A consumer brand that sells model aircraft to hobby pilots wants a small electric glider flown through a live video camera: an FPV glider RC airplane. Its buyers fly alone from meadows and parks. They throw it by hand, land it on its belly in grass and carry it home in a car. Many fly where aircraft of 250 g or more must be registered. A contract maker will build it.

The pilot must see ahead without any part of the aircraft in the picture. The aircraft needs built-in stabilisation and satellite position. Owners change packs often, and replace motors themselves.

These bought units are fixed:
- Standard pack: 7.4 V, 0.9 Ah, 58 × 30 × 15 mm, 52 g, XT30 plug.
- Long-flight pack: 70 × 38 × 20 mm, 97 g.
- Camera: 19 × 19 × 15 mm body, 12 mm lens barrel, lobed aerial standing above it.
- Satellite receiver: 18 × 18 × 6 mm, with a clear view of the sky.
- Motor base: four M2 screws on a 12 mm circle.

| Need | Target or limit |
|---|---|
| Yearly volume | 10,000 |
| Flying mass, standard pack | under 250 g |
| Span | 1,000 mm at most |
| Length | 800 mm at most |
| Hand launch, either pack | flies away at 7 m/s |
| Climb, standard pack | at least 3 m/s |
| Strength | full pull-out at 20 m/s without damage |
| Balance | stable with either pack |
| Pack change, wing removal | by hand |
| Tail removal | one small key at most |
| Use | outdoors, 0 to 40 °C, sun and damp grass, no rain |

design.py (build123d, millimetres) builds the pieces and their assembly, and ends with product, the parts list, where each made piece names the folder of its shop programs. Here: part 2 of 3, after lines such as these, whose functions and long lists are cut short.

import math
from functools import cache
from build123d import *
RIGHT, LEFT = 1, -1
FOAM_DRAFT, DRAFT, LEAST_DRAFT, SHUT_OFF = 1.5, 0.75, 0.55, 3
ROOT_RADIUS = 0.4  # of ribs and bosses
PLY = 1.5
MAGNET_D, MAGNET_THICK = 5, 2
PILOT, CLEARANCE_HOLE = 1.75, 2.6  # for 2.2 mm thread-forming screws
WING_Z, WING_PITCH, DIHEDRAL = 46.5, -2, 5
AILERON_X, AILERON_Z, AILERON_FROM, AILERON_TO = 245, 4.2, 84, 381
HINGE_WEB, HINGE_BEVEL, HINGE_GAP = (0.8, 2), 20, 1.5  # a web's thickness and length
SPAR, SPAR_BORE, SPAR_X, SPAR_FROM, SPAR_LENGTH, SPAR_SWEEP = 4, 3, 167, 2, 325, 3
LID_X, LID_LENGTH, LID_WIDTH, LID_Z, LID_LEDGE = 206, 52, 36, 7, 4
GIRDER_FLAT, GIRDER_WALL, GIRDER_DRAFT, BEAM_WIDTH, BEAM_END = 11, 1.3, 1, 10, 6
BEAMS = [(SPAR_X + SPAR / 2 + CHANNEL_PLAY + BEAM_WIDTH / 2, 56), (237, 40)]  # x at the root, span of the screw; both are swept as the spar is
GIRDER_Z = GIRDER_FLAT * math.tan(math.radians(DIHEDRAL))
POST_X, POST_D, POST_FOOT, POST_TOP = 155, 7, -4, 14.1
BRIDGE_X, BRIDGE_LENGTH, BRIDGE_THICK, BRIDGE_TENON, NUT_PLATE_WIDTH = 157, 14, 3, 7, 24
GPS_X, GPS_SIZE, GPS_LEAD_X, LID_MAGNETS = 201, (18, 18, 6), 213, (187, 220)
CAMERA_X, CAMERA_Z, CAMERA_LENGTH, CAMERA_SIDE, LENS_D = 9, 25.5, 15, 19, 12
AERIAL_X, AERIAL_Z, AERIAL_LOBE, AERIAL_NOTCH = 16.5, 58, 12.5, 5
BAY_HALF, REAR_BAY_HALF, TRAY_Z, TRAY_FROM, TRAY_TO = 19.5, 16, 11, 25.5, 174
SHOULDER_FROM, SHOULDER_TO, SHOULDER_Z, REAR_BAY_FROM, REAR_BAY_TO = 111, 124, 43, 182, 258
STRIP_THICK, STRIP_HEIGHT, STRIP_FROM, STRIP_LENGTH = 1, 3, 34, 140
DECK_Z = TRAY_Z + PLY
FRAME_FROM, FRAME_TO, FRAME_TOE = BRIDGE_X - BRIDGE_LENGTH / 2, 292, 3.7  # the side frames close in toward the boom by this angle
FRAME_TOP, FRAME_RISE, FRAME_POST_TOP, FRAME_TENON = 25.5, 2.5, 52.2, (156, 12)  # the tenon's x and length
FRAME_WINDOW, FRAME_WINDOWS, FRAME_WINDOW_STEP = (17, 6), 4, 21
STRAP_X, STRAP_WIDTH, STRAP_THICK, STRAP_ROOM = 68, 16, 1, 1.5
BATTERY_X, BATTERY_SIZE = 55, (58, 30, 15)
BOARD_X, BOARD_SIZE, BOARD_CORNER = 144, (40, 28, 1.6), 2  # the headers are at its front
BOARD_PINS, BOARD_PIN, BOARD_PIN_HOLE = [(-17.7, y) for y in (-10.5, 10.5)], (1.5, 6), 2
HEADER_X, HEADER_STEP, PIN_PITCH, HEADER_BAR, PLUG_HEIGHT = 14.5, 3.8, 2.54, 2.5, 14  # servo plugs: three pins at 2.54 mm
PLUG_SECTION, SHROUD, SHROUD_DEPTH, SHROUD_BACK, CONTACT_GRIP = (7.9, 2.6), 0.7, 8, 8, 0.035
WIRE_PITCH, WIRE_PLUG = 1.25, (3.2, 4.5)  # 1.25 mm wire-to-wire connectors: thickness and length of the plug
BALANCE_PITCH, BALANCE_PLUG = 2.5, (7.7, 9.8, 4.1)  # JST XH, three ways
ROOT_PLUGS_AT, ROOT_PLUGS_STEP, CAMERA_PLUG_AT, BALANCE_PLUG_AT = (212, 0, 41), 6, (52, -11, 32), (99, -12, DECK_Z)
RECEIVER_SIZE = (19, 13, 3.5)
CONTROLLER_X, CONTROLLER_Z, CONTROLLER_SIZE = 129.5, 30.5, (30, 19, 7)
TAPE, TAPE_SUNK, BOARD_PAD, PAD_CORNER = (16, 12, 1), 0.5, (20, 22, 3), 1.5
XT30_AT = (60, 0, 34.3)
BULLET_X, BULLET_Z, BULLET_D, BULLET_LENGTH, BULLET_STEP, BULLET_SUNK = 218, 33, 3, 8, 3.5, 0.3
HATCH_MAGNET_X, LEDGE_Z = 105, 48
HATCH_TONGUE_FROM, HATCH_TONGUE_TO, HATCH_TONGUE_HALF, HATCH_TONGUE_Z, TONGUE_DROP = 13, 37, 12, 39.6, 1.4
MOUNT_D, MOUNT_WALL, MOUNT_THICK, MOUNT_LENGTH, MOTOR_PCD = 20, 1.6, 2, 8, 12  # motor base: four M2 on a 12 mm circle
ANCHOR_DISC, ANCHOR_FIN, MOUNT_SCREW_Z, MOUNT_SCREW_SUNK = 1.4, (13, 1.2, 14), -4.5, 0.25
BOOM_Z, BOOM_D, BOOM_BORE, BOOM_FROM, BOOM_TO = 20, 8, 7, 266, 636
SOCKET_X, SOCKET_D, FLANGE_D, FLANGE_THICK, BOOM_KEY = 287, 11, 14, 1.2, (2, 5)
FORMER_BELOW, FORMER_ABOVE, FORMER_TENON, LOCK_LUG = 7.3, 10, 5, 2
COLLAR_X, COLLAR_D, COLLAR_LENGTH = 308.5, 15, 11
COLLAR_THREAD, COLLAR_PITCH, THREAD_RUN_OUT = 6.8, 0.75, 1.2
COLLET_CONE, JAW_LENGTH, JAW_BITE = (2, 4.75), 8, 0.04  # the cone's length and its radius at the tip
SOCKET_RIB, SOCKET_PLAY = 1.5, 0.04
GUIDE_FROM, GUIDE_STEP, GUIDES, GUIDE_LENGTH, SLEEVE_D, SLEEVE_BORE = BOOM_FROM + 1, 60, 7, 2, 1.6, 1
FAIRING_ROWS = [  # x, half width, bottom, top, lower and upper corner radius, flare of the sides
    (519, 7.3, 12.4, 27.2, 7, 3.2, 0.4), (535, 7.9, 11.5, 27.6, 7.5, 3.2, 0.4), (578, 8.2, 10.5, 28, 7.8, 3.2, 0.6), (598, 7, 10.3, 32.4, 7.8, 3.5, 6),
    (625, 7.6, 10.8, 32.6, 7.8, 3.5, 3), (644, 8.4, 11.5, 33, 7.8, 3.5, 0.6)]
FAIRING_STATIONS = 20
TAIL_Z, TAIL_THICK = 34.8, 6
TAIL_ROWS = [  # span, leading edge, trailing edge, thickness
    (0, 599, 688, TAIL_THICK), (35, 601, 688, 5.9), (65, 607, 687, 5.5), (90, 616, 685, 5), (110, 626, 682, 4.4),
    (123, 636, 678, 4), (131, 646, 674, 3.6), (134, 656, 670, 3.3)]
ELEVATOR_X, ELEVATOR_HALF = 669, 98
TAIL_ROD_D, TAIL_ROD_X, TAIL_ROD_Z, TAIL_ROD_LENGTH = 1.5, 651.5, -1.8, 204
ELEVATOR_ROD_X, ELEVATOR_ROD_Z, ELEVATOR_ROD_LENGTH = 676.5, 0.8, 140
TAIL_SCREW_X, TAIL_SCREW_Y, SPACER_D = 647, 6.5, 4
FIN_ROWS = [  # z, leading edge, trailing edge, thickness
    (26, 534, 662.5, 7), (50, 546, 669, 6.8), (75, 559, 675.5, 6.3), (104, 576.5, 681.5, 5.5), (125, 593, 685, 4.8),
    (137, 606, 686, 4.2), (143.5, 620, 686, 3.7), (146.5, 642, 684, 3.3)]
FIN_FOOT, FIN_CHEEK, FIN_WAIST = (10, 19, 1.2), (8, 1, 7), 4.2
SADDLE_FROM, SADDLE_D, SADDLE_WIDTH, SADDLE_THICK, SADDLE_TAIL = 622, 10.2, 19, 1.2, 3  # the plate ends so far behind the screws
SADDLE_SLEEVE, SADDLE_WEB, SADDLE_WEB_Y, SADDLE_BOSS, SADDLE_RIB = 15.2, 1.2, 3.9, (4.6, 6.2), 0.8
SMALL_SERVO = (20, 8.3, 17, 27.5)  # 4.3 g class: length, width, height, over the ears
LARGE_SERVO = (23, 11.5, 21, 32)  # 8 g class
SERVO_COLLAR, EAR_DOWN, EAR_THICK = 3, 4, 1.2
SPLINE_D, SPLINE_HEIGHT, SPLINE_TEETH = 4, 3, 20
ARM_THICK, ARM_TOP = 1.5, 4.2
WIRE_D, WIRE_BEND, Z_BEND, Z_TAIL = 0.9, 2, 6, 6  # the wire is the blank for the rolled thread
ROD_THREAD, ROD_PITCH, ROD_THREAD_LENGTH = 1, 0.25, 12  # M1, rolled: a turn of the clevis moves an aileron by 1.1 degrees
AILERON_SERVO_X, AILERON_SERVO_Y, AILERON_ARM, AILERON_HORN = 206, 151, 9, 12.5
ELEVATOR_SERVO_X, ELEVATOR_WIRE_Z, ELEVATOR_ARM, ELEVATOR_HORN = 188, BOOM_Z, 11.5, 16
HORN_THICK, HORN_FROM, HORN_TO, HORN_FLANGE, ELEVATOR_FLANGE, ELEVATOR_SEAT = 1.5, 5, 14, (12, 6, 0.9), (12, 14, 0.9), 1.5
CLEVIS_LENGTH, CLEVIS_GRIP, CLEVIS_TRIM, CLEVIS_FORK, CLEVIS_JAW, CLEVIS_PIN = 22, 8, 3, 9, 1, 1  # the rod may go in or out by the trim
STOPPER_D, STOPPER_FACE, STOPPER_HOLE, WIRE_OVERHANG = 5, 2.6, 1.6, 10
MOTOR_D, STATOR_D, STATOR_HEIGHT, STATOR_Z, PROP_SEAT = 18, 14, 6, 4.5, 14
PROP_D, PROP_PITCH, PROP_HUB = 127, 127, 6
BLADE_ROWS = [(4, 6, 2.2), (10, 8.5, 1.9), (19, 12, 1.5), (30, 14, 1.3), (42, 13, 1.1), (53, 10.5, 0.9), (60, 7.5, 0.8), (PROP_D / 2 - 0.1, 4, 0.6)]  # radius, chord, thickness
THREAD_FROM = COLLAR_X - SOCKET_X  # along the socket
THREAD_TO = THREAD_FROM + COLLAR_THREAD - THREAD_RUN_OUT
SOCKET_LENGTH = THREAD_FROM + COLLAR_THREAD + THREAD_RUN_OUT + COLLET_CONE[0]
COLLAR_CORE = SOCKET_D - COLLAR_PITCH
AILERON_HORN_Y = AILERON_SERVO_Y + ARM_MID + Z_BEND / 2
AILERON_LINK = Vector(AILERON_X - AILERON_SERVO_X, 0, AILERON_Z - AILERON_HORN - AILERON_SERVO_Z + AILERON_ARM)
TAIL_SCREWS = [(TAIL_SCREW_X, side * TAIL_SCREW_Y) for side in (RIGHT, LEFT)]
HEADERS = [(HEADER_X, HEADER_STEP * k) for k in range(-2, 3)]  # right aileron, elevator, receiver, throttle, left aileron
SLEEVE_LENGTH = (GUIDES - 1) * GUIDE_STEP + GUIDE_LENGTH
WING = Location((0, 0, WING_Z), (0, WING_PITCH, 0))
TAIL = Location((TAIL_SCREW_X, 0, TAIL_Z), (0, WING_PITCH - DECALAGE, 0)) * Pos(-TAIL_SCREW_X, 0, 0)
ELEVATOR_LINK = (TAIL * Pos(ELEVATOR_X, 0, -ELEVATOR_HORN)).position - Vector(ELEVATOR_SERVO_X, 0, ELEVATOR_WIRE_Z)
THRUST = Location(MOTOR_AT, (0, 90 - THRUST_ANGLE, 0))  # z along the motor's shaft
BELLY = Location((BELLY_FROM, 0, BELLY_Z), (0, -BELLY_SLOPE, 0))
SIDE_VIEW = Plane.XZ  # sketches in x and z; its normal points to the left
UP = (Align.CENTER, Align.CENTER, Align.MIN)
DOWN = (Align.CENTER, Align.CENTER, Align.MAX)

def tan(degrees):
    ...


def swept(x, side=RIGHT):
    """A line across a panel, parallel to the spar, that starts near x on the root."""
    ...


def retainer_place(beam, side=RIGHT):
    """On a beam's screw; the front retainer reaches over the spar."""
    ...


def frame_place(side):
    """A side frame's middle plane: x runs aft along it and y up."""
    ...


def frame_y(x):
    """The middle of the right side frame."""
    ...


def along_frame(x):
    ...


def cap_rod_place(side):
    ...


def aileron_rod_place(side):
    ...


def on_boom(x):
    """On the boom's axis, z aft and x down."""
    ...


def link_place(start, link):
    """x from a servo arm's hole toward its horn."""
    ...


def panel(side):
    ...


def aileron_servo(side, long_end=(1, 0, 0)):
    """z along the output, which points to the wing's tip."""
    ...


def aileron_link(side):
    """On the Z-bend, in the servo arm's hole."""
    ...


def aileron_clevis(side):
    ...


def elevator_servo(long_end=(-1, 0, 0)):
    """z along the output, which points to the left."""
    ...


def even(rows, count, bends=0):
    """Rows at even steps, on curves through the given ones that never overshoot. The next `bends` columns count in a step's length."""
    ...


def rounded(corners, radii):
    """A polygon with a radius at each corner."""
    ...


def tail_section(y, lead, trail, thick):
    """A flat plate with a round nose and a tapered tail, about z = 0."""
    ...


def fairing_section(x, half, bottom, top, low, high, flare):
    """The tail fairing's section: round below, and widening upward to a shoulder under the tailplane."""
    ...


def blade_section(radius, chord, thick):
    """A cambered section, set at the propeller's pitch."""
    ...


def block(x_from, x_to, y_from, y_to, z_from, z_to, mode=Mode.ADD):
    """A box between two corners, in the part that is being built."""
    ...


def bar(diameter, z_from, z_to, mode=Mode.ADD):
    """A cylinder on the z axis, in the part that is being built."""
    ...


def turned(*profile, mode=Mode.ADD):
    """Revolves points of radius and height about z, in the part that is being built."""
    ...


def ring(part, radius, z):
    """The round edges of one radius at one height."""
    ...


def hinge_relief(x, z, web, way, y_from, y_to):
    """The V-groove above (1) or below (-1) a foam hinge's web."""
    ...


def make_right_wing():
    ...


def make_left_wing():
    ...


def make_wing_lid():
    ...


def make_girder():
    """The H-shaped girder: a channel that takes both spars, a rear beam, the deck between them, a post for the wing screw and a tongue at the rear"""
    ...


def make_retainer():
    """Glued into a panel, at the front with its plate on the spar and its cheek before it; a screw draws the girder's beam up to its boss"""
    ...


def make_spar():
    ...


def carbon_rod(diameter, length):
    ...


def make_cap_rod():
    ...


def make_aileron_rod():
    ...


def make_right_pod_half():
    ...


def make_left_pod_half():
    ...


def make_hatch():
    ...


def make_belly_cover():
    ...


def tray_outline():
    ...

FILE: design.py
def frame_corners(room=0):
    """A side frame from the side: a post under the wing's screw, and a longeron that rises to the boom."""
    post, knee = FRAME_FROM + BRIDGE_LENGTH, ELEVATOR_SERVO_X + LARGE_SERVO[1]
    return [(FRAME_FROM - room, DECK_Z - room), (TRAY_TO, DECK_Z - room), *((x, DECK_Z + FRAME_RISE - room) for x in (REAR_BAY_TO, FRAME_TO + room)),
            (FRAME_TO + room, FRAME_TOP + FRAME_RISE + room), (knee, FRAME_TOP + room), (post + room, FRAME_TOP + room), (post + room, FRAME_POST_TOP + room), (FRAME_FROM - room, FRAME_POST_TOP + room)]


def frame_outline():
    """Ties the wing bridge and the boom's formers to each other and to the tray."""
    (tenon_x, tenon), bridge = FRAME_TENON, (WING * Pos(BRIDGE_X, 0, POST_FOOT - BRIDGE_THICK / 2)).position
    with BuildSketch() as frame:
        add(rounded([(along_frame(x), z) for x, z in frame_corners()], (0, 0, 0, 2, 2, 0, 0, 2, 2)))
        with Locations((along_frame(tenon_x + tenon / 2), DECK_Z)):
            Rectangle(tenon, 2 * PLY - 0.2)
        with Locations(Location((along_frame(bridge.X), bridge.Z), -WING_PITCH)):
            Rectangle(BRIDGE_TENON + 0.3, BRIDGE_THICK + 0.04, mode=Mode.SUBTRACT)
        with Locations(*((along_frame(x + PLY / 2), BOOM_Z) for x in (BOOM_FROM, SOCKET_X))):
            Rectangle(PLY + 0.3, FORMER_TENON + 0.04, mode=Mode.SUBTRACT)
        # The second window lets the key through to the pushrod's clamp
        with Locations(*((along_frame(ELEVATOR_SERVO_X) + k * FRAME_WINDOW_STEP, ELEVATOR_WIRE_Z - 0.6 + 0.4 * k) for k in range(-1, FRAME_WINDOWS - 1))):
            SlotOverall(*FRAME_WINDOW, mode=Mode.SUBTRACT)
    return frame.sketch


def bridge_outline():
    """Its tenons pass through the side frames' posts."""
    ends = [(x - POST_X, frame_y(x) - PLY / 2 - 0.01) for x in (BRIDGE_X - BRIDGE_LENGTH / 2, BRIDGE_X + BRIDGE_LENGTH / 2)]
    with BuildSketch() as bridge:
        Polygon(*((x, -y) for x, y in ends), *ends[::-1], align=None)
        with Locations((BRIDGE_X - POST_X, 0)):
            Rectangle(BRIDGE_TENON, 2 * frame_y(BRIDGE_X + BRIDGE_TENON / 2) + PLY - 0.1)
        Circle(1.7, mode=Mode.SUBTRACT)
    return bridge.sketch


def nut_plate_outline():
    with BuildSketch() as plate:
        with Locations((BRIDGE_X - POST_X, 0)):
            RectangleRounded(BRIDGE_LENGTH, NUT_PLATE_WIDTH, 1.5)
        RegularPolygon(2.85, 6, major_radius=False, rotation=30, mode=Mode.SUBTRACT)  # takes an ISO 4032 M3 nut
    return plate.sketch


def former_outline(x):
    """The former that stands at x, with a tenon for each side frame; its own x points down."""
    inside = 2 * frame_y(x + PLY) - PLY
    with BuildSketch() as former:
        with Locations(((FORMER_BELOW - FORMER_ABOVE) / 2, 0)):
            RectangleRounded(FORMER_BELOW + FORMER_ABOVE - 0.1, inside, 2)
        Rectangle(FORMER_TENON, inside + 2 * PLY - 0.1)
        Circle(SOCKET_D / 2 + 0.12, mode=Mode.SUBTRACT)
    return former.sketch


def front_former_outline():
    with BuildSketch() as former:
        add(former_outline(BOOM_FROM))
        with Locations((-FLANGE_D / 2 + 1, 0)):  # the lock's lug sets the tail level
            Rectangle(2.2, LOCK_LUG + 0.05, mode=Mode.SUBTRACT)
    return former.sketch


def hatch_tongue_outline():
    length = HATCH_TONGUE_TO - HATCH_TONGUE_FROM
    with BuildSketch() as tongue:
        with Locations((length / 2, 0)):
            RectangleRounded(length, 2 * HATCH_TONGUE_HALF, 3)
        SlotOverall(16, 5, mode=Mode.SUBTRACT)  # passes the aerial
    return tongue.sketch


def sheet(outline, thickness=PLY):
    with BuildPart() as plate:
        extrude(outline, amount=thickness)
    return plate.part


def make_tray():
    return sheet(tray_outline())


def make_bridge():
    return sheet(bridge_outline(), BRIDGE_THICK)


def make_nut_plate():
    return sheet(nut_plate_outline())


def make_side_frame():
    return sheet(frame_outline())


def make_former():
    return sheet(former_outline(SOCKET_X))


def make_front_former():
    return sheet(front_former_outline())


def make_hatch_tongue():
    return sheet(hatch_tongue_outline())


def pad(length, width, thickness):
    with BuildPart() as tape:
        with BuildSketch():
            RectangleRounded(length, width, PAD_CORNER)
        extrude(amount=thickness)
    return tape.part


def make_tape_pad():
    return pad(*TAPE)


def make_board_pad():
    return pad(*BOARD_PAD)


def make_pod_strip():
    with BuildPart() as strip:
        block(0, STRIP_LENGTH, -STRIP_THICK / 2, STRIP_THICK / 2, 0, STRIP_HEIGHT)
    return strip.part


# ---------------------------------------------------------------- boom and tail

def make_boom():
    with BuildPart() as boom:
        bar(BOOM_D, 0, BOOM_TO - BOOM_FROM)
        bar(BOOM_BORE, 0, BOOM_TO - BOOM_FROM, Mode.SUBTRACT)
        with Locations(*((BOOM_D / 2, 0, z) for z in (0, BOOM_TO - BOOM_FROM))):  # notches in line, for the keys of the lock and the saddle
            Box(BOOM_D / 2, BOOM_KEY[0], 2 * BOOM_KEY[1] + 1, mode=Mode.SUBTRACT)
    return boom.part


def make_boom_lock():
    """Stops the boom and keys it against roll; a lug keys it in its former"""
    outer, inner, length = SOCKET_D / 2, BOOM_D / 2 + 0.05, 11
    lean = length * tan(DRAFT)
    with BuildPart() as lock:
        turned((BOOM_BORE / 2, -FLANGE_THICK), (FLANGE_D / 2, -FLANGE_THICK), (FLANGE_D / 2, 0), (outer, 0), (outer - lean, length),
               (inner + lean + 0.4, length), (inner + lean, length - 0.8), (inner, 0), (BOOM_BORE / 2, 0))
        fillet(ring(lock, outer, 0), 0.2)
        with BuildSketch():
            with Locations((inner, 0)):
                Rectangle(1.1, BOOM_KEY[0] - 0.1)
        extrude(amount=BOOM_KEY[1], taper=DRAFT)
        with BuildSketch():
            with Locations((1.1 - FLANGE_D / 2, 0)):
                Rectangle(2, LOCK_LUG)
        extrude(amount=PLY + 1, taper=DRAFT)
    return lock.part


def collet_slots():
    with BuildPart() as slots:
        for plane in (Plane.XZ, Plane.YZ):
            with BuildSketch(plane):
                Polygon((-0.5, SOCKET_LENGTH - JAW_LENGTH), (0.5, SOCKET_LENGTH - JAW_LENGTH), (0.65, SOCKET_LENGTH), (-0.65, SOCKET_LENGTH), align=None)
            extrude(amount=FLANGE_D / 2, both=True)
    return slots.part


def make_boom_socket():
    """A collet with four jaws and an M11 x 0.75 thread. Four straight ribs in its drafted bore bear the boom where the former does"""
    outer, neck, bore, tip = SOCKET_D / 2, SOCKET_D / 2 - 0.5, BOOM_D / 2, SOCKET_LENGTH
    shoulder, cone = THREAD_TO + 0.5, COLLET_CONE[0] * (neck - COLLET_CONE[1]) / (COLLAR_CORE / 2 - COLLET_CONE[1])
    with BuildPart() as socket:
        turned((outer, 0), (outer, PLY), (FLANGE_D / 2, PLY), (FLANGE_D / 2, PLY + FLANGE_THICK), (outer, PLY + FLANGE_THICK), (outer, THREAD_TO),
               (neck, shoulder), (neck, tip - cone), (COLLET_CONE[1], tip), (bore + 0.2, tip), (bore - JAW_BITE, tip - 0.3), (bore - JAW_BITE, tip - 3), (bore + 0.25, 0))
        fillet(ring(socket, outer, PLY + FLANGE_THICK), 0.5)
        add(collet_slots(), mode=Mode.SUBTRACT)
        with BuildSketch():
            with PolarLocations(bore, 4, start_angle=45):
                Rectangle(1, SOCKET_RIB)
            Circle(bore + SOCKET_PLAY, mode=Mode.SUBTRACT)
        extrude(amount=tip - JAW_LENGTH)
    return socket.part


def make_boom_collar():
    """Its cone runs out at the rear, so that only the jaws stop it."""
    outer, cone = COLLAR_D / 2, SOCKET_LENGTH - THREAD_FROM - COLLET_CONE[0]
    mouth = COLLAR_CORE / 2 - (COLLAR_CORE / 2 - COLLET_CONE[1]) * (COLLAR_LENGTH - cone) / COLLET_CONE[0]
    with BuildPart() as collar:
        turned((SOCKET_D / 2 + 0.3, 0), (outer, 0), (outer - 0.15, COLLAR_LENGTH - 1.8), (outer - 1.5, COLLAR_LENGTH), (mouth, COLLAR_LENGTH),
               (COLLAR_CORE / 2, cone), (COLLAR_CORE / 2, COLLAR_THREAD), (SOCKET_D / 2, COLLAR_THREAD), (SOCKET_D / 2, 0.3))
        with Locations((0, 0, 1.2)):  # flutes for the fingers
            with PolarLocations(outer + 0.3, 14):
                Cone(0.85, 1, COLLAR_LENGTH, align=UP, mode=Mode.SUBTRACT)
    return collar.part


def make_pushrod_guide():
    """Holds the pushrod's sleeve on the boom's axis"""
    outer, bore = BOOM_BORE / 2 - 0.08, SLEEVE_D / 2 + 0.03
    with BuildPart() as guide:
        turned((bore + 0.3, 0), (outer - 0.3, 0), (outer, 0.3), (outer, 0.7), (outer - 0.3, 1), (bore + 0.8, 1), (bore + 0.7, GUIDE_LENGTH), (bore, GUIDE_LENGTH), (bore, 0.3))
        block(outer - 0.5, BOOM_D, -BOOM_D, BOOM_D, 0, GUIDE_LENGTH, Mode.SUBTRACT)  # a flat for the gate
    return guide.part


def make_pushrod_sleeve():
    """Keeps the wire from bowing when it pushes, and aims it at the clamp as the boom goes in"""
    with BuildPart() as sleeve:
        bar(SLEEVE_D, 0, SLEEVE_LENGTH)
        bar(SLEEVE_BORE, 0, SLEEVE_LENGTH, Mode.SUBTRACT)
    return sleeve.part


def fairing_groove():
    """Takes the boom, and at the rear the saddle's sleeve"""
    with BuildPart() as groove:
        for x, width in ((FAIRING_ROWS[0][0] - 1, BOOM_D + 0.1), (SADDLE_FROM - 0.5, SADDLE_D + 0.1)):
            with BuildSketch(Plane.YZ.offset(x)):
                with Locations((0, BOOM_Z + 10)):
                    SlotCenterToCenter(20, width, rotation=90)
            extrude(amount=FAIRING_ROWS[-1][0] + 1 - x)
    return groove.part


@cache
def make_tail_fairing():
    with BuildPart() as fairing:
        loft([fairing_section(*row) for row in even(FAIRING_ROWS, FAIRING_STATIONS)])
        with Locations(TAIL):
            block(TAIL_ROWS[0][1] - 0.5, 700, -20, 20, -TAIL_THICK / 2, 20, Mode.SUBTRACT)
            block(SADDLE_FROM + SADDLE_SLEEVE - 0.5, 700, -20, 20, -TAIL_THICK / 2 - SADDLE_THICK, 20, Mode.SUBTRACT)
        add(fairing_groove(), mode=Mode.SUBTRACT)
    return fairing.part


@cache
def make_fin():
    lead = TAIL_ROWS[0][1] - 0.5
    with BuildPart() as fin:
        loft([Rot(90, 0, 0) * tail_section(*row) for row in even(FIN_ROWS, 20, bends=2)])
        # The keel closes the fairing's groove over the boom
        block(FAIRING_ROWS[0][0], lead + 1, -BOOM_D / 2, BOOM_D / 2, BOOM_Z + BOOM_D / 2, FAIRING_ROWS[0][3] - 0.4)
        with Locations(TAIL):
            block(lead, 700, -10, 10, -TAIL_Z, TAIL_THICK / 2, Mode.SUBTRACT)
        with Locations(TAIL * Pos(TAIL_SCREW_X, 0, TAIL_THICK / 2)):  # seats for the foot's plate and cheeks
            Box(FIN_FOOT[0] + 0.2, 20, 2 * FIN_FOOT[2], mode=Mode.SUBTRACT)
            with GridLocations(0, FIN_WAIST + 4, 1, 2):
                Box(FIN_CHEEK[0] + 0.2, 4, FIN_FOOT[2] + FIN_CHEEK[2] + 0.2, align=UP, mode=Mode.SUBTRACT)
    return fin.part


@cache
def make_tailplane():
    rows = [(-y, *rest) for y, *rest in TAIL_ROWS[:0:-1]] + TAIL_ROWS
    with BuildPart() as cuts:
        for way in (1, -1):
            add(hinge_relief(ELEVATOR_X, 0, HINGE_WEB, way, -ELEVATOR_HALF, ELEVATOR_HALF))
            block(ELEVATOR_X - 2, 700, way * ELEVATOR_HALF - HINGE_GAP / 2, way * ELEVATOR_HALF + HINGE_GAP / 2, -10, 10)
        with Locations((TAIL_ROD_X, 0, TAIL_ROD_Z + TAIL_ROD_D / 2)):
            Box(TAIL_ROD_D, TAIL_ROD_LENGTH + 1, 5, align=DOWN)
        with Locations((ELEVATOR_ROD_X, 0, ELEVATOR_ROD_Z - TAIL_ROD_D / 2)):
            Box(TAIL_ROD_D, ELEVATOR_ROD_LENGTH + 1, 5, align=UP)
        with Locations((ELEVATOR_X + (HORN_FROM + HORN_TO) / 2, 0, -ELEVATOR_SEAT)):  # slot and seat for the horn
            Box(HORN_TO - HORN_FROM, HORN_THICK, 12)
            Box(ELEVATOR_FLANGE[0] + 0.3, ELEVATOR_FLANGE[1] + 0.3, 3, align=DOWN)
        with Locations(*TAIL_SCREWS):
            bar(SPACER_D + 0.1, -5, 5)
    with BuildPart() as tail:
        loft([tail_section(*row) for row in even(rows, 35, bends=2)])
        add(cuts.part, mode=Mode.SUBTRACT)
    return tail.part


def make_tail_rod():
    return carbon_rod(TAIL_ROD_D, TAIL_ROD_LENGTH)


def make_elevator_rod():
    """Carries the horn's torque out along the elevator"""
    return carbon_rod(TAIL_ROD_D, ELEVATOR_ROD_LENGTH)


def saddle_step():
    """The sleeve's rear end, which leans aft as it rises; the normal points aft."""
    return Plane(Location((SADDLE_SLEEVE, 0, 0), (0, 90 + SHUT_OFF, 0)))


def saddle_seat():
    """The tailplane's underside, between its screws, in the saddle's own frame."""
    return Plane(Pos(-SADDLE_FROM, 0, -BOOM_Z) * TAIL * Pos(TAIL_SCREW_X, 0, -TAIL_THICK / 2))


def saddle_webs(turn):
    """Two webs that narrow upward, or turned by 180 downward."""
    screw, _, top = saddle_seat().origin
    with BuildPart() as webs:
        with BuildSketch(Plane.YZ):
            with Locations(*((side * SADDLE_WEB_Y, top / 2) for side in (RIGHT, LEFT))):
                Trapezoid(SADDLE_WEB, top, 90 - DRAFT, rotation=turn)
        extrude(amount=screw)
        with BuildSketch(SIDE_VIEW):
            Polygon((2, 2), (SADDLE_SLEEVE, 2), (screw, top - SADDLE_BOSS[1] + 2), (screw, top), (11, top), align=None)
        extrude(amount=SADDLE_D, both=True, mode=Mode.INTERSECT)
        split(bisect_by=saddle_seat(), keep=Keep.BOTTOM)
    return webs.part


def saddle_bore():
    """Drafted, but with three straight ribs that set the saddle in line with the boom, and a key for the boom's notch. It lies along z, with x down."""
    length = BOOM_TO - SADDLE_FROM
    with BuildPart() as bore:
        turned((0, 0), (BOOM_D / 2 + 0.24, 0), (BOOM_D / 2 + 0.1, length), (0, length))
        with BuildSketch(Plane.XY.offset(length)):
            with PolarLocations(BOOM_D / 2, 3, start_angle=60):
                Rectangle(1, SADDLE_RIB)
            Circle(BOOM_D / 2 + 0.02, mode=Mode.SUBTRACT)
        extrude(amount=1 - length, mode=Mode.SUBTRACT)
        with BuildSketch(Plane.XY.offset(length)):
            with Locations((BOOM_D / 2, 0)):
                Rectangle(1, BOOM_KEY[0] - 0.05)
        extrude(amount=-BOOM_KEY[1], taper=DRAFT, mode=Mode.SUBTRACT)
        bar(BOOM_BORE, 0, SADDLE_SLEEVE + 2)
    return bore.part


def saddle_blank():
    """A sleeve on the boom's end, whose webs carry a plate with bosses for the tailplane's screws; its origin is on the boom's axis."""
    seat, (boss, boss_length) = saddle_seat(), SADDLE_BOSS
    screws = [(0, y) for _, y in TAIL_SCREWS]
    with BuildPart() as sleeve:
        add(saddle_webs(0))
        with Locations(Rot(0, 90, 90)):
            bar(SADDLE_D, 0, SADDLE_SLEEVE + 1)
        split(bisect_by=saddle_step(), keep=Keep.BOTTOM)
    with BuildPart() as saddle:
        add(saddle_webs(180))
        with BuildSketch(seat):
            with Locations((SADDLE_TAIL - SADDLE_SLEEVE / 2, 0)):
                RectangleRounded(SADDLE_SLEEVE, SADDLE_WIDTH, 2)
        extrude(amount=-SADDLE_THICK)
        split(bisect_by=saddle_step(), keep=Keep.TOP)
        add(sleeve.part)
        add(Rot(0, 90, 0) * saddle_bore(), mode=Mode.SUBTRACT)
        with Locations(*(seat.offset(-SADDLE_THICK / 2).from_local_coords(at) for at in screws)):
            Cone(boss / 2 - 0.1, boss / 2, boss_length - SADDLE_THICK / 2, align=DOWN)
    return saddle.part


def make_tail_saddle():
    with BuildPart() as saddle:
        add(saddle_blank())
        with Locations(saddle_seat()), Locations(*((0, y) for _, y in TAIL_SCREWS)):
            bar(PILOT, -SADDLE_BOSS[1] - 1, 0, Mode.SUBTRACT)
    return saddle.part


def make_fin_foot():
    """A plate under the tailplane's two screws, with cheeks that are glued to the fin's root."""
    length, width, thickness = FIN_FOOT
    with BuildPart() as foot:
        with BuildSketch():
            RectangleRounded(length, width, 3)
            with GridLocations(0, 2 * TAIL_SCREW_Y, 1, 2):
                Circle(CLEARANCE_HOLE / 2, mode=Mode.SUBTRACT)
        extrude(amount=thickness)
        with BuildSketch(Plane.XY.offset(thickness)):
            with GridLocations(0, FIN_WAIST + FIN_CHEEK[1], 1, 2):
                Rectangle(*FIN_CHEEK[:2])
        extrude(amount=FIN_CHEEK[2], taper=DRAFT)
    return foot.part


def make_spacer():
    """Takes a screw's clamping force through the tailplane"""
    with BuildPart() as spacer:
        bar(SPACER_D, 0, TAIL_THICK)
        bar(CLEARANCE_HOLE, 0, TAIL_THICK, Mode.SUBTRACT)
    return spacer.part


# ---------------------------------------------------------------- linkages

def horn(arm, skin, top, flange):
    """The origin is on the hinge line. The flange lies on the skin below it; the tongue goes up through the foam."""
    middle, (length, width, thickness) = (HORN_FROM + HORN_TO) / 2, flange
    with BuildPart() as part:
        with BuildSketch(SIDE_VIEW):
            with Locations((0, -arm)):
                Circle(2)
            Polygon((-1.7, 1.05 - arm), (1.3, -1.5 - arm), (HORN_TO, -skin - 0.5), (HORN_TO, top), (HORN_FROM, top), (HORN_FROM, -skin - 0.5), align=None)
            with Locations((0, -arm)):
                Circle(CLEVIS_PIN / 2 + 0.1, mode=Mode.SUBTRACT)
        extrude(amount=HORN_THICK / 2, both=True)
        with BuildSketch(SIDE_VIEW):
            with Locations((middle, -skin - thickness / 2)):
                Rectangle(length, thickness)
        extrude(amount=width / 2, both=True, taper=LEAST_DRAFT)
    return part.part

def make_aileron_horn():
    return horn(AILERON_HORN, AILERON_Z, 3, HORN_FLANGE)


def make_elevator_horn():
    with BuildPart() as part:
        add(horn(ELEVATOR_HORN, ELEVATOR_SEAT, 2.1, ELEVATOR_FLANGE))
        with Locations((ELEVATOR_ROD_X - ELEVATOR_X, 0, ELEVATOR_ROD_Z - TAIL_ROD_D / 2)):  # the elevator's rod lies in this notch
            Box(TAIL_ROD_D + 0.04, 2 * HORN_THICK, 5, align=UP, mode=Mode.SUBTRACT)
    return part.part


def make_clevis():
    """A snap clevis: its pin is moulded on one jaw and snaps through the other. The pin lies on y; the pushrod screws in from -x."""
    slot = HORN_THICK + 0.2
    with BuildPart() as clevis:
        with BuildSketch(SIDE_VIEW):
            with Locations((-CLEVIS_FORK / 2 - 0.5, 0)):
                SlotCenterToCenter(CLEVIS_FORK + 1, 3.8)
        extrude(amount=slot / 2 + CLEVIS_JAW, both=True)
        with Locations(Location((-CLEVIS_LENGTH, 0, 0), (0, 90, 90))):
            Cone(1.3, 1.7, CLEVIS_LENGTH - CLEVIS_FORK - 0.5, align=UP)
            bar(ROD_THREAD, 0, CLEVIS_GRIP + CLEVIS_TRIM, Mode.SUBTRACT)
        block(-CLEVIS_FORK, 3, -slot / 2, slot / 2, -3, 3, Mode.SUBTRACT)
        with Locations(Rot(90, 0, 0)):
            bar(CLEVIS_PIN, -slot / 2, slot / 2 + CLEVIS_JAW + 0.4)
    return clevis.part


def wire_length(link):
    """From the servo arm's hole to the end of the thread in the clevis."""
    return round(link.length - CLEVIS_LENGTH + CLEVIS_GRIP, 1)


def make_aileron_pushrod():
    """The Z-bend passes through the servo arm along y."""
    with BuildPart() as rod:
        with BuildLine() as path:
            FilletPolyline((-Z_TAIL, -Z_BEND / 2), (0, -Z_BEND / 2), (0, Z_BEND / 2), (wire_length(AILERON_LINK), Z_BEND / 2), radius=WIRE_BEND)
        with BuildSketch(Plane((-Z_TAIL, -Z_BEND / 2, 0), z_dir=(1, 0, 0))):
            Circle(WIRE_D / 2)
        sweep(path=path.line)
        with Locations(Location((wire_length(AILERON_LINK), Z_BEND / 2, 0), (0, 90, 0))):
            bar(ROD_THREAD, -ROD_THREAD_LENGTH, 0)
    return rod.part


def make_elevator_pushrod():
    with BuildPart() as rod:
        with Locations(Rot(0, 90, 0)):
            bar(WIRE_D, -WIRE_OVERHANG, wire_length(ELEVATOR_LINK))
            bar(ROD_THREAD, wire_length(ELEVATOR_LINK) - ROD_THREAD_LENGTH, wire_length(ELEVATOR_LINK))
    return rod.part


def make_stopper():
    """A pushrod clamp that pivots in the servo arm; the wire passes along x, through a funnel at each end"""
    with BuildPart() as stopper:
        bar(STOPPER_D, -STOPPER_FACE, 3.5)
        bar(2, -STOPPER_FACE - ARM_THICK - 2.2, -STOPPER_FACE)
        bar(3, WIRE_D / 2 - 0.2, 3.5, Mode.SUBTRACT)
        with Locations(*(Location((0, 0, (STOPPER_HOLE - WIRE_D) / 2), (0, way * 90, 0)) * Pos(0, 0, STOPPER_D / 2) for way in (1, -1))):
            CounterSinkHole(STOPPER_HOLE / 2, STOPPER_HOLE, depth=STOPPER_D / 2, counter_sink_angle=90)
    return stopper.part


def servo_case(length, width, height, ears):
    """The origin is on top of the collar, on the output's axis; the long end points to +x."""
    middle = length / 2 - width / 2
    with BuildPart() as case:
        with Locations((middle, 0, -SERVO_COLLAR)):
            Box(length, width, height, align=DOWN)
        fillet(case.edges().filter_by(Axis.Z), 0.6)
        for depth in (2.5, height - 3):  # seams between lid, middle and floor
            with BuildSketch(Plane.XY.offset(-SERVO_COLLAR - depth)):
                with Locations((middle, 0)):
                    Rectangle(length + 1, width + 1)
                    Rectangle(length - 0.5, width - 0.5, mode=Mode.SUBTRACT)
            extrude(amount=0.25, mode=Mode.SUBTRACT)
        with BuildSketch(Plane.XY.offset(-SERVO_COLLAR - EAR_DOWN)):
            with Locations((middle, 0)):
                RectangleRounded(ears, width - 0.4, 0.8)
                with GridLocations((ears + length) / 2, 0, 2, 1):
                    Circle(0.8, mode=Mode.SUBTRACT)
        extrude(amount=-EAR_THICK)
        bar(width - 0.4, -SERVO_COLLAR, 0)
        with Locations((width / 2 + 1, 0, 0)):
            bar(width / 2, -SERVO_COLLAR, -0.3)
        bar(SPLINE_D + 0.1, -3, 0, Mode.SUBTRACT)
    return case.part


def make_aileron_servo_case():
    return servo_case(*SMALL_SERVO)


def make_elevator_servo_case():
    return servo_case(*LARGE_SERVO)


def make_servo_output():
    with BuildPart() as output:
        bar(SPLINE_D, -2.95, SPLINE_HEIGHT)
        with Locations((0, 0, SPLINE_HEIGHT)):
            with PolarLocations(SPLINE_D / 2, SPLINE_TEETH):
                Box(0.4, 0.25, SPLINE_HEIGHT - 0.5, align=DOWN, mode=Mode.SUBTRACT)
        bar(1.6, SPLINE_HEIGHT - 4, SPLINE_HEIGHT, Mode.SUBTRACT)
    return output.part


def servo_arm(holes, bore):
    """Sits on the spline and points to +x."""
    with BuildPart() as arm:
        bar(SPLINE_D + 2.2, 0.4, ARM_TOP)
        with BuildSketch(Plane.XY.offset(ARM_TOP)):
            tip = bore / 2 + 1.2
            Polygon((0, -2.6), (holes[-1], -tip), (holes[-1], tip), (0, 2.6), align=None)
            with Locations((holes[-1], 0)):
                Circle(tip)
            with Locations(*((x, 0) for x in holes)):
                Circle(bore / 2, mode=Mode.SUBTRACT)
        extrude(amount=-ARM_THICK)
        bar(SPLINE_D, 0, SPLINE_HEIGHT, Mode.SUBTRACT)
        bar(1.8, 0, ARM_TOP, Mode.SUBTRACT)
        with Locations((0, 0, SPLINE_HEIGHT)):
            with PolarLocations(SPLINE_D / 2, SPLINE_TEETH):
                Box(0.36, 0.22, SPLINE_HEIGHT - 0.6, align=DOWN)
    return arm.part


def make_aileron_servo_arm():
    return servo_arm((AILERON_ARM - 2.5, AILERON_ARM, AILERON_ARM + 2.5), WIRE_D + 0.15)


def make_elevator_servo_arm():
    return servo_arm((ELEVATOR_ARM - 4, ELEVATOR_ARM), 2.1)


# ---------------------------------------------------------------- motor and propeller

def motor_screw_places():
    return PolarLocations(MOTOR_PCD / 2, 4, start_angle=45).local_locations


def mount_screw_places():
    """On the heads of the two screws in the mount's sides, z outward."""
    return [Location((0, side * (MOUNT_D / 2 - MOUNT_SCREW_SUNK), MOUNT_SCREW_Z), (-side * 90, 0, 0)) for side in (RIGHT, LEFT)]


def make_motor_anchor():
    """Glued into the nacelle by two crossed fins; a cross behind its disc seats the motor mount and takes its screws"""
    wide, thick, long = ANCHOR_FIN
    radius, deck = MOUNT_D / 2 - MOUNT_WALL - 0.1, ANCHOR_DISC - MOUNT_LENGTH
    with BuildPart() as anchor:
        bar(2 * radius, -MOUNT_LENGTH, deck)
        with BuildSketch(Plane.XY.offset(deck)):
            Rectangle(MOUNT_D, ANCHOR_DISC)
            Rectangle(4.2, MOUNT_D)
            Circle(radius, mode=Mode.INTERSECT)
        extrude(amount=-MOUNT_THICK - deck, taper=DRAFT)
        with BuildSketch(Plane.XY.offset(-MOUNT_LENGTH)):
            Rectangle(wide, thick)
            Rectangle(thick, wide)
        extrude(amount=-long, taper=0.6)
        fillet([edge for edge in anchor.edges().filter_by(GeomType.LINE) if abs(edge.center().Z + MOUNT_LENGTH) < 0.01], ROOT_RADIUS)
        with Locations(*mount_screw_places()):
            Cone(0.74, 0.84, MOUNT_D / 2 - MOUNT_SCREW_SUNK, align=DOWN, mode=Mode.SUBTRACT)
    return anchor.part


def make_motor_mount():
    """The nacelle's end cap: it comes off the anchor with the motor on it."""
    outer, inner = MOUNT_D / 2, MOUNT_D / 2 - MOUNT_WALL
    with BuildPart() as mount:
        turned((0, 0), (outer - 0.7, 0), (outer - 0.1, -0.6), (outer, -MOUNT_LENGTH), (inner + 0.3, -MOUNT_LENGTH), (inner + 0.04, 0.4 - MOUNT_LENGTH),
               (inner - 0.04, -MOUNT_THICK), (0, -MOUNT_THICK))
        bar(5.5, -0.8, 0, Mode.SUBTRACT)  # clears the shaft's clip
        with BuildSketch(Plane.XY.offset(-MOUNT_LENGTH)):  # a notch for the motor's wires
            with Locations((outer, 0)):
                Rectangle(5.6, 5.2)
        extrude(amount=MOUNT_LENGTH + 1, taper=DRAFT, mode=Mode.SUBTRACT)
        with Locations(*(Location((0, 0, -MOUNT_THICK), (180, 0, 0)) * place for place in motor_screw_places())):
            CounterSinkHole(1.1, 1.9, depth=MOUNT_THICK, counter_sink_angle=90)
        with Locations(*mount_screw_places()):
            CounterSinkHole(1.1, 1.9, depth=MOUNT_WALL, counter_sink_angle=90)
    return mount.part


def make_motor_base():
    with BuildPart() as base:
        with BuildSketch():
            Circle(MOTOR_D / 2 - 0.5)
            with PolarLocations(MOTOR_D / 2, 4):
                Circle(3.2, mode=Mode.SUBTRACT)
            with Locations(*motor_screw_places()):
                Circle(1, mode=Mode.SUBTRACT)
        extrude(amount=2.6)
        bar(6.4, 0, STATOR_Z + STATOR_HEIGHT + 1)  # the bearing tube carries the stator
        bar(4, 0, PROP_SEAT, Mode.SUBTRACT)
        bar(5, 0, 3.3, Mode.SUBTRACT)
        bar(5, STATOR_Z + STATOR_HEIGHT - 1.3, PROP_SEAT, Mode.SUBTRACT)
    return base.part


def make_motor_stator():
    """Nine wound teeth"""
    with BuildPart() as stator:
        with BuildSketch(Plane.XY.offset(STATOR_Z)):
            Circle(STATOR_D / 2)
            Circle(3.2, mode=Mode.SUBTRACT)
            with PolarLocations(STATOR_D / 2 - 1.2, 9, start_angle=20):
                Rectangle(3.2, 0.7, mode=Mode.SUBTRACT)
        extrude(amount=STATOR_HEIGHT)
        with Locations((0, 0, STATOR_Z + STATOR_HEIGHT / 2)):
            with PolarLocations(5.2, 9):
                Box(2, 2.1, STATOR_HEIGHT + 2.4)
    return stator.part


def make_motor_bearing():
    """682ZZ, 2 x 5 x 2.3"""
    with BuildPart() as bearing:
        bar(5, 0, 2.3)
        bar(2.04, 0, 2.3, Mode.SUBTRACT)
    return bearing.part


def make_motor_bell():
    roof = STATOR_Z + STATOR_HEIGHT + 1.6
    with BuildPart() as bell:
        turned((0, 0.2), (1.8, 0.2), (1.8, 0.95), (1, 0.95), (1, roof - 0.55), (1.6, roof - 0.55), (1.6, roof), (MOTOR_D / 2 - 0.6, roof), (MOTOR_D / 2 - 0.6, 3.2),
               (MOTOR_D / 2, 3.2), (MOTOR_D / 2, roof), (MOTOR_D / 2 - 1.2, roof + 1.2), (4.5, roof + 1.2), (4.5, PROP_SEAT), (2.5, PROP_SEAT),
               (2.5, PROP_SEAT + 12.5), (2, PROP_SEAT + 13), (0, PROP_SEAT + 13))  # propeller seat: M5
        with Locations((0, 0, STATOR_Z)):  # twelve magnets
            with PolarLocations(STATOR_D / 2 + 0.95, 12):
                Box(1.2, 3, STATOR_HEIGHT, align=UP)
        with Locations((0, 0, roof - 0.2)):
            with PolarLocations(6.1, 6):
                Cylinder(1.3, 2, align=UP, mode=Mode.SUBTRACT)
    return bell.part


def make_propeller():
    with BuildPart() as blade:
        loft([blade_section(*row) for row in even(BLADE_ROWS, 14, bends=1)])
    with BuildPart() as propeller:
        bar(11.5, 0, PROP_HUB)
        with Locations((0, 0, PROP_HUB / 2 + 0.6)):
            with PolarLocations(0, 2):
                add(blade.part)
        bar(5.05, 0, PROP_HUB, Mode.SUBTRACT)
    return propeller.part


# ---------------------------------------------------------------- electrics

def make_camera():
    with BuildPart() as camera:
        with Locations(Rot(0, 90, 0)):
            Box(CAMERA_SIDE, CAMERA_SIDE, CAMERA_LENGTH, align=UP)
        fillet(camera.edges().filter_by(Axis.X), 1.5)
        with Locations(Rot(0, -90, 0)):
            bar(LENS_D - 3, 0, 3)
            bar(LENS_D, 3, CAMERA_X - 1)
            bar(LENS_D - 3, CAMERA_X - 2, CAMERA_X, Mode.SUBTRACT)
    return camera.part


def make_lens():
    with BuildPart() as lens:
        with BuildSketch(Plane.XZ):
            with BuildLine():
                RadiusArc((LENS_D / 2 - 1.5, 0.4), (0, 1.5), -10)
                Polyline((0, 1.5), (0, 0), (LENS_D / 2 - 1.5, 0), (LENS_D / 2 - 1.5, 0.4))
            make_face()
        revolve(axis=Axis.Z)
    return lens.part


def make_aerial():
    """A three-lobed 5.8 GHz aerial on its stem."""
    stem, sweep_round, rise = AERIAL_Z - CAMERA_Z - CAMERA_SIDE / 2, math.radians(125), math.radians(62)
    far = Vector(math.cos(sweep_round) * math.cos(rise), math.sin(sweep_round) * math.cos(rise), math.sin(rise))
    lobe, wire, spread = Plane((0, 0, stem), x_dir=(1, 0, 0), z_dir=Vector(1, 0, 0).cross(far)), 0.8, math.degrees(math.acos(far.X))
    with BuildPart() as leaf:
        with BuildSketch(lobe):
            with BuildLine():
                rim = CenterArc((0, 0), AERIAL_LOBE, 0, spread)
                Polyline(rim @ 1, (0, 0), rim @ 0)
            offset(make_face(), amount=-wire, mode=Mode.SUBTRACT)
        extrude(amount=wire / 2, both=True)
    with BuildPart() as aerial:
        bar(2.2, 0, stem)
        bar(4, stem - 1.5, stem + 2)
        with PolarLocations(0, 3):
            add(leaf.part)
    return aerial.part


def packed(length, width, height, edge):
    """A bought unit in its sleeve, on z = 0."""
    with BuildPart() as unit:
        Box(length, width, height, align=UP)
        fillet(unit.edges(), edge)
    return unit.part


def make_battery():
    return packed(*BATTERY_SIZE, 1.5)


def make_controller():
    return packed(*CONTROLLER_SIZE, 2)


def make_receiver():
    with BuildPart() as receiver:
        add(packed(*RECEIVER_SIZE, 0.8))
        block(1, 5, -5.5, -2, RECEIVER_SIZE[2], RECEIVER_SIZE[2] + 3.5)  # ceramic aerial
    return receiver.part


def make_satellite_receiver():
    length, width, height = GPS_SIZE
    with BuildPart() as unit:
        Box(length - 2, width - 2, height / 3, align=UP)  # shield
        block(-length / 2, length / 2, -width / 2, width / 2, height / 3, height / 2)  # board
        with BuildSketch(Plane.XY.offset(height / 2)):  # ceramic patch
            RectangleRounded(length - 1, width - 1, 2)
        extrude(amount=height / 2)
    return unit.part


def make_strap():
    """Goes round the battery and the tray."""
    width, height = BATTERY_SIZE[1], BATTERY_SIZE[2] + PLY
    with BuildPart() as strap:
        with BuildSketch(Plane.YZ):
            with Locations((0, height / 2)):
                RectangleRounded(width + 2 * STRAP_THICK, height + 2 * STRAP_THICK, 1 + STRAP_THICK)
                RectangleRounded(width, height, 1, mode=Mode.SUBTRACT)
        extrude(amount=STRAP_WIDTH / 2, both=True)
    return strap.part


def xt30(male):
    """An XT30 plug, keyed by its rounded side; the pair meets at x = 0."""
    grip = 1.8 if male else 1.82
    with BuildPart() as plug:
        with BuildSketch(Plane.YZ):
            add(rounded([(-5.1, -2.6), (5.1, -2.6), (5.1, 2.6), (-5.1, 2.6)], (0.4, 2.4, 2.4, 0.4)))
        extrude(amount=10 if male else -7)
        with BuildSketch(Plane.YZ):
            add(rounded([(-4.3, -grip), (4.3, -grip), (4.3, grip), (-4.3, grip)], (0.2, 1.6, 1.6, 0.2)))
        extrude(amount=6, mode=Mode.SUBTRACT if male else Mode.ADD)
    return plug.part


def make_battery_plug():
    return xt30(False)


def make_controller_plug():
    return xt30(True)


def make_bullet_plug():
    """A 2 mm bullet connector in its sleeve, with a slit pin that springs; the pair meets at z = 0."""
    with BuildPart() as plug:
        turned((0, -5), (0.7, -5), (1, -4.5), (1, 0), (BULLET_D / 2, 0), (BULLET_D / 2, BULLET_LENGTH / 2), (0, BULLET_LENGTH / 2))
        block(-0.15, 0.15, -2, 2, -5, -1, Mode.SUBTRACT)
    return plug.part


def make_bullet_socket():
    with BuildPart() as socket:
        bar(BULLET_D, -BULLET_LENGTH, 0)
        bar(2, -5.5, 0, Mode.SUBTRACT)
    return socket.part


def make_stabiliser_board():
    length, width, thickness = BOARD_SIZE
    with BuildPart() as board:
        with BuildSketch():
            RectangleRounded(length, width, BOARD_CORNER)
            with Locations(*HEADERS):
                with GridLocations(PIN_PITCH, 0, 3, 1):
                    Circle(0.5, mode=Mode.SUBTRACT)
            with Locations(*BOARD_PINS):
                Circle(BOARD_PIN_HOLE / 2, mode=Mode.SUBTRACT)
        extrude(amount=thickness)
    return board.part


def make_pin_header():
    with BuildPart() as header:
        Box(3 * PIN_PITCH, PIN_PITCH, HEADER_BAR, align=UP)
        with GridLocations(PIN_PITCH, 0, 3, 1):
            block(-0.32, 0.32, -0.32, 0.32, -3, HEADER_BAR + 6)
    return header.part


def keyed(width, thickness):
    """A plug's section, with two corners cut off as its key."""
    with BuildSketch() as section:
        Rectangle(width, thickness)
        chamfer(section.vertices().group_by(Axis.Y)[-1], 0.6)
    return section.sketch


def plug_body(ways, pitch, section, length):
    with BuildPart() as plug:
        extrude(keyed(*section), amount=length)
        with GridLocations(pitch, 0, ways, 1):
            Box(pitch / 4 - CONTACT_GRIP, pitch / 4 - CONTACT_GRIP, length / 2 - 0.5, align=UP, mode=Mode.SUBTRACT)
    return plug.part


def shrouded(ways, pitch, section, depth, back):
    """The mate of a plug that stands on z = 0: its shroud takes the plug one way round only."""
    with BuildPart() as socket:
        with Locations((0, 0, -back)):
            Box(*(size + 2 * SHROUD for size in section), back + depth, align=UP)
        extrude(keyed(*section), amount=depth, mode=Mode.SUBTRACT)
        with GridLocations(pitch, 0, ways, 1):
            Box(pitch / 4, pitch / 4, depth / 2 - 0.1, align=UP)
    return socket.part


def wire_plug_section(ways):
    return (ways - 1) * WIRE_PITCH + 3, WIRE_PLUG[0]


def make_servo_plug():
    return plug_body(3, PIN_PITCH, PLUG_SECTION, PLUG_HEIGHT)


def make_root_socket():
    return shrouded(3, PIN_PITCH, PLUG_SECTION, SHROUD_DEPTH, SHROUD_BACK)


def make_satellite_plug():
    return plug_body(4, WIRE_PITCH, wire_plug_section(4), WIRE_PLUG[1])


def make_satellite_socket():
    return shrouded(4, WIRE_PITCH, wire_plug_section(4), WIRE_PLUG[1] - 1, WIRE_PLUG[1])


def make_camera_plug():
    return plug_body(2, WIRE_PITCH, wire_plug_section(2), WIRE_PLUG[1])


def make_camera_socket():
    return shrouded(2, WIRE_PITCH, wire_plug_section(2), WIRE_PLUG[1] - 1, WIRE_PLUG[1])


def make_balance_plug():
    return plug_body(3, BALANCE_PITCH, BALANCE_PLUG[1:], BALANCE_PLUG[0])


# ---------------------------------------------------------------- standard parts

def make_magnet():
    with BuildPart() as magnet:
        bar(MAGNET_D, 0, MAGNET_THICK)
        chamfer(magnet.edges().filter_by(GeomType.CIRCLE), 0.2)
    return magnet.part


def cross_recess(top, size):
    with Locations((0, 0, top)):
        with PolarLocations(0, 2, angular_range=180):
            Box(size, size / 4, size / 2.5, align=DOWN, mode=Mode.SUBTRACT)


def pan_screw(diameter, length, head, height, point):
    with BuildPart() as screw:
        turned((0, -length), (0.2 if point > 1 else diameter / 2 - point, -length), (diameter / 2, point - length), (diameter / 2, 0), (head / 2, 0),
               (head / 2, height / 2), (head / 3, height), (0, height))
        cross_recess(height, head / 2)
    return screw.part


def make_girder_screw():
    return pan_screw(2.2, 6.5, 4.2, 1.8, 1.8)


def make_tail_screw():
    return pan_screw(2.2, 13, 4.2, 1.8, 1.8)


def make_arm_screw():
    return pan_screw(1.6, 4, 3.2, 1.3, 0.2)


def countersunk_screw(length):
    with BuildPart() as screw:
        turned((0, -length), (0.8, -length), (1, 0.2 - length), (1, -0.9), (1.9, 0), (0, 0))
        cross_recess(0, 2)
    return screw.part


def make_motor_screw():
    return countersunk_screw(4)


def make_mount_screw():
    return countersunk_screw(6)


def make_wing_screw():
    with BuildPart() as screw:
        turned((0, -25), (1.2, -25), (1.5, -24.7), (1.5, 0), (4, 0), (4, 3.5), (3.5, 4), (0, 4))
        with PolarLocations(4.2, 16):
            Cylinder(0.5, 4, align=UP, mode=Mode.SUBTRACT)
    return screw.part


def nut(diameter, flats, height, crown=0):
    with BuildPart() as part:
        with BuildSketch():
            RegularPolygon(flats / 2, 6, major_radius=False)
        extrude(amount=height)
        if crown:
            with Locations((0, 0, height)):
                Cone(flats / 2 - 0.25, flats / 2 - 0.8, crown, align=UP)
        bar(diameter, 0, height + crown, Mode.SUBTRACT)
    return part.part


def make_wing_nut():
    return nut(3, 5.5, 2.4)


def make_stopper_nut():
    return nut(2, 4, 1.6)


def make_propeller_nut():
    return nut(5, 8, 4.7, 1.5)


def make_set_screw():
    with BuildPart() as screw:
        turned((0, -3), (1.15, -3), (1.5, -2.65), (1.5, 0), (0, 0))
        with BuildSketch():
            RegularPolygon(0.75, 6, major_radius=False)
        extrude(amount=-1.5, mode=Mode.SUBTRACT)
    return screw.part


def make_board_pin():
    """Sets the gyro's board straight on its pad, and stands clear in its hole"""
    with BuildPart() as pin:
        bar(BOARD_PIN[0], 0, BOARD_PIN[1])
        chamfer(pin.edges().filter_by(GeomType.CIRCLE), 0.15)
    return pin.part


# ---------------------------------------------------------------- the aircraft

if __name__ == "__main__":
    SIDES = {"Right": RIGHT, "Left": LEFT}
    DOWNWARD, FLIP, ACROSS = (0, 0, -1), Rot(180, 0, 0), Rot(-90, 0, 0)
    AIRFRAME = Location()
    BOARD = Location((BOARD_X, 0, DECK_Z + BOARD_PAD[2]), (0, 0, 180))
    # The speed controller is on the left wall, in the cooling air, and the radio receiver faces it
    RECEIVER, CONTROLLER = (Location((CONTROLLER_X, side * (BAY_HALF + TAPE_SUNK - TAPE[2]), CONTROLLER_Z), (side * 90, 0, 0)) for side in SIDES.values())
    XT30 = Pos(XT30_AT) * ACROSS
    BULLET_PAD = Pos(BULLET_X - TAPE[0] / 2, -REAR_BAY_HALF, BULLET_Z) * ACROSS  # keeps the motor's plugs off the pushrod
    BULLETS = [BULLET_PAD * Location((TAPE[0] / 2, k * BULLET_STEP, TAPE[2] + BULLET_D / 2 - BULLET_SUNK), (0, 90, 0)) for k in (-1, 0, 1)]
    GPS = WING * Pos(GPS_X, 0, GIRDER_Z + GIRDER_WALL + TAPE[2])
    BRIDGE = WING * Pos(POST_X, 0, POST_FOOT - BRIDGE_THICK)
    # The wing's three leads unplug in the rear bay, and lift out of it with the wing
    RIGHT_ROOT, SATELLITE_ROOT, LEFT_ROOT = (Pos(ROOT_PLUGS_AT) * Location((0, k * ROOT_PLUGS_STEP, 0), (0, 90, 0)) for k in (1, 0, -1))
    CAMERA_PLUG = Location(CAMERA_PLUG_AT, (0, -90, 0))
    BALANCE = Pos(BALANCE_PLUG_AT) * Pos(BALANCE_PLUG[0], 0, BALANCE_PLUG[2] / 2) * Rot(0, -90, 90)
    ELEVATOR_ROD = link_place((ELEVATOR_SERVO_X, 0, ELEVATOR_WIRE_Z), ELEVATOR_LINK)
    STOPPER = ELEVATOR_ROD * ACROSS
    SERVOS = [aileron_servo(RIGHT, DOWNWARD), aileron_servo(LEFT, DOWNWARD), elevator_servo(DOWNWARD)]
    CLEVISES = [aileron_clevis(RIGHT), aileron_clevis(LEFT), ELEVATOR_ROD * Pos(ELEVATOR_LINK.length, 0, 0)]
    RETAINERS = [panel(side) * retainer_place(beam, side) for side in SIDES.values() for beam in BEAMS]
    PINS = [BOARD * Location((x, y, BOARD_SIZE[2]), (0, 0, 180)) for x, y in HEADERS]
    MAGNETS = [place * Pos(x, 0, z - down) for place, x, z in ((AIRFRAME, HATCH_MAGNET_X, LEDGE_Z), *((WING, x, LID_Z) for x in LID_MAGNETS)) for down in (MAGNET_THICK, 0)]

    right_wing, left_wing, wing_lid, hatch = make_right_wing(), make_left_wing(), make_wing_lid(), make_hatch()
    right_half, left_half, fairing, fin, tailplane = make_right_pod_half(), make_left_pod_half(), make_tail_fairing(), make_fin(), make_tailplane()
    boom, spar, cap_rod, aileron_rod, tail_rod, strip = make_boom(), make_spar(), make_cap_rod(), make_aileron_rod(), make_tail_rod(), make_pod_strip()
    retainer, side_frame, tape, magnet, bearing = make_retainer(), make_side_frame(), make_tape_pad(), make_magnet(), make_motor_bearing()
    small_servo, output, small_arm = make_aileron_servo_case(), make_servo_output(), make_aileron_servo_arm()
    aileron_horn, aileron_pushrod, clevis, guide = make_aileron_horn(), make_aileron_pushrod(), make_clevis(), make_pushrod_guide()
    elevator_rod, board_pin, root_socket = make_elevator_rod(), make_board_pin(), make_root_socket()
    girder_screw, arm_screw, motor_screw, header, plug = make_girder_screw(), make_arm_screw(), make_motor_screw(), make_pin_header(), make_servo_plug()
    spacer, tail_screw, mount_screw, bullet_plug, bullet_socket = make_spacer(), make_tail_screw(), make_mount_screw(), make_bullet_plug(), make_bullet_socket()

    assembly = Compound(children=[
        AIRFRAME * right_half,  # Right pod half-1
        AIRFRAME * left_half,  # Left pod half-1
        AIRFRAME * hatch,  # Hatch-1
        Pos(HATCH_TONGUE_FROM, 0, HATCH_TONGUE_Z) * make_hatch_tongue(),  # Hatch tongue-1
        *[place * magnet for place in MAGNETS],  # Magnet
        BELLY * make_belly_cover(),  # Belly cover-1
        *[Pos(STRIP_FROM, side * (BAY_HALF + STRIP_THICK / 2), DECK_Z) * strip for side in SIDES.values()],  # Pod strip
        Pos(0, 0, TRAY_Z) * make_tray(),  # Tray-1
        *[frame_place(side) * Pos(0, 0, -PLY / 2) * side_frame for side in SIDES.values()],  # Side frame
        BRIDGE * make_bridge(),  # Wing bridge-1
        BRIDGE * Pos(0, 0, -PLY) * make_nut_plate(),  # Nut plate-1
        BRIDGE * Rot(180, 0, 30) * make_wing_nut(),  # Wing screw nut-1
        on_boom(BOOM_FROM) * make_front_former(),  # Front former-1
        on_boom(SOCKET_X) * make_former(),  # Former-1
        on_boom(BOOM_FROM) * make_boom_lock(),  # Boom lock-1
        on_boom(SOCKET_X) * make_boom_socket(),  # Boom socket-1
        on_boom(COLLAR_X) * make_boom_collar(),  # Boom collar-1

        panel(RIGHT) * right_wing,  # Right wing-1
        panel(LEFT) * left_wing,  # Left wing-1
        *[panel(side) * swept(SPAR_X, side) * Location((0, side * SPAR_FROM, SPAR / 2), (-side * 90, 0, 0)) * spar for side in SIDES.values()],  # Spar
        *[panel(side) * cap_rod_place(side) * cap_rod for side in SIDES.values()],  # Spar cap rod
        *[panel(side) * aileron_rod_place(side) * aileron_rod for side in SIDES.values()],  # Aileron rod
        WING * make_girder(),  # Girder-1
        *[place * retainer for place in RETAINERS],  # Retainer
        *[place * FLIP * girder_screw for place in RETAINERS],  # Girder screw
        WING * wing_lid,  # Wing lid-1
        WING * Pos(POST_X, 0, POST_TOP) * make_wing_screw(),  # Wing screw-1

        on_boom(BOOM_FROM) * make_boom(),  # Boom-1
        on_boom(GUIDE_FROM) * make_pushrod_sleeve(),  # Pushrod sleeve-1
        *[on_boom(GUIDE_FROM + k * GUIDE_STEP) * guide for k in range(GUIDES)],  # Pushrod guide
        Pos(SADDLE_FROM, 0, BOOM_Z) * make_tail_saddle(),  # Tail saddle-1
        AIRFRAME * fairing,  # Tail fairing-1
        AIRFRAME * fin,  # Fin-1
        TAIL * Pos(TAIL_SCREW_X, 0, TAIL_THICK / 2) * make_fin_foot(),  # Fin foot-1
        TAIL * tailplane,  # Tailplane-1
        TAIL * Pos(TAIL_ROD_X, -TAIL_ROD_LENGTH / 2, TAIL_ROD_Z) * ACROSS * tail_rod,  # Tailplane rod-1
        TAIL * Pos(ELEVATOR_ROD_X, -ELEVATOR_ROD_LENGTH / 2, ELEVATOR_ROD_Z) * ACROSS * elevator_rod,  # Elevator rod-1
        *[TAIL * Pos(x, y, -TAIL_THICK / 2) * spacer for x, y in TAIL_SCREWS],  # Spacer
        *[TAIL * Pos(x, y, TAIL_THICK / 2 + FIN_FOOT[2]) * tail_screw for x, y in TAIL_SCREWS],  # Tail screw

        *[aileron_servo(side) * small_servo for side in SIDES.values()],  # Aileron servo case
        *[place * output for place in SERVOS[:2]],  # Aileron servo output
        *[place * small_arm for place in SERVOS[:2]],  # Aileron servo arm
        *[aileron_link(side) * aileron_pushrod for side in SIDES.values()],  # Aileron pushrod
        *[panel(side) * Pos(AILERON_X, side * AILERON_HORN_Y, AILERON_Z) * aileron_horn for side in SIDES.values()],  # Aileron horn
        elevator_servo() * make_elevator_servo_case(),  # Elevator servo case-1
        SERVOS[2] * output,  # Elevator servo output-1
        SERVOS[2] * make_elevator_servo_arm(),  # Elevator servo arm-1
        STOPPER * make_stopper(),  # Pushrod clamp-1
        STOPPER * Pos(0, 0, -STOPPER_FACE - ARM_THICK - 0.2) * FLIP * make_stopper_nut(),  # Clamp nut-1
        STOPPER * Pos(0, 0, WIRE_D / 2 + 3) * make_set_screw(),  # Clamp screw-1
        ELEVATOR_ROD * make_elevator_pushrod(),  # Elevator pushrod-1
        TAIL * Pos(ELEVATOR_X, 0, 0) * make_elevator_horn(),  # Elevator horn-1
        *[place * Pos(0, 0, ARM_TOP) * arm_screw for place in SERVOS],  # Arm screw
        *[place * clevis for place in CLEVISES],  # Clevis

        THRUST * make_motor_anchor(),  # Motor anchor-1
        THRUST * make_motor_mount(),  # Motor mount-1
        *[THRUST * place * mount_screw for place in mount_screw_places()],  # Mount screw
        THRUST * make_motor_base(),  # Motor base-1
        THRUST * make_motor_stator(),  # Motor stator-1
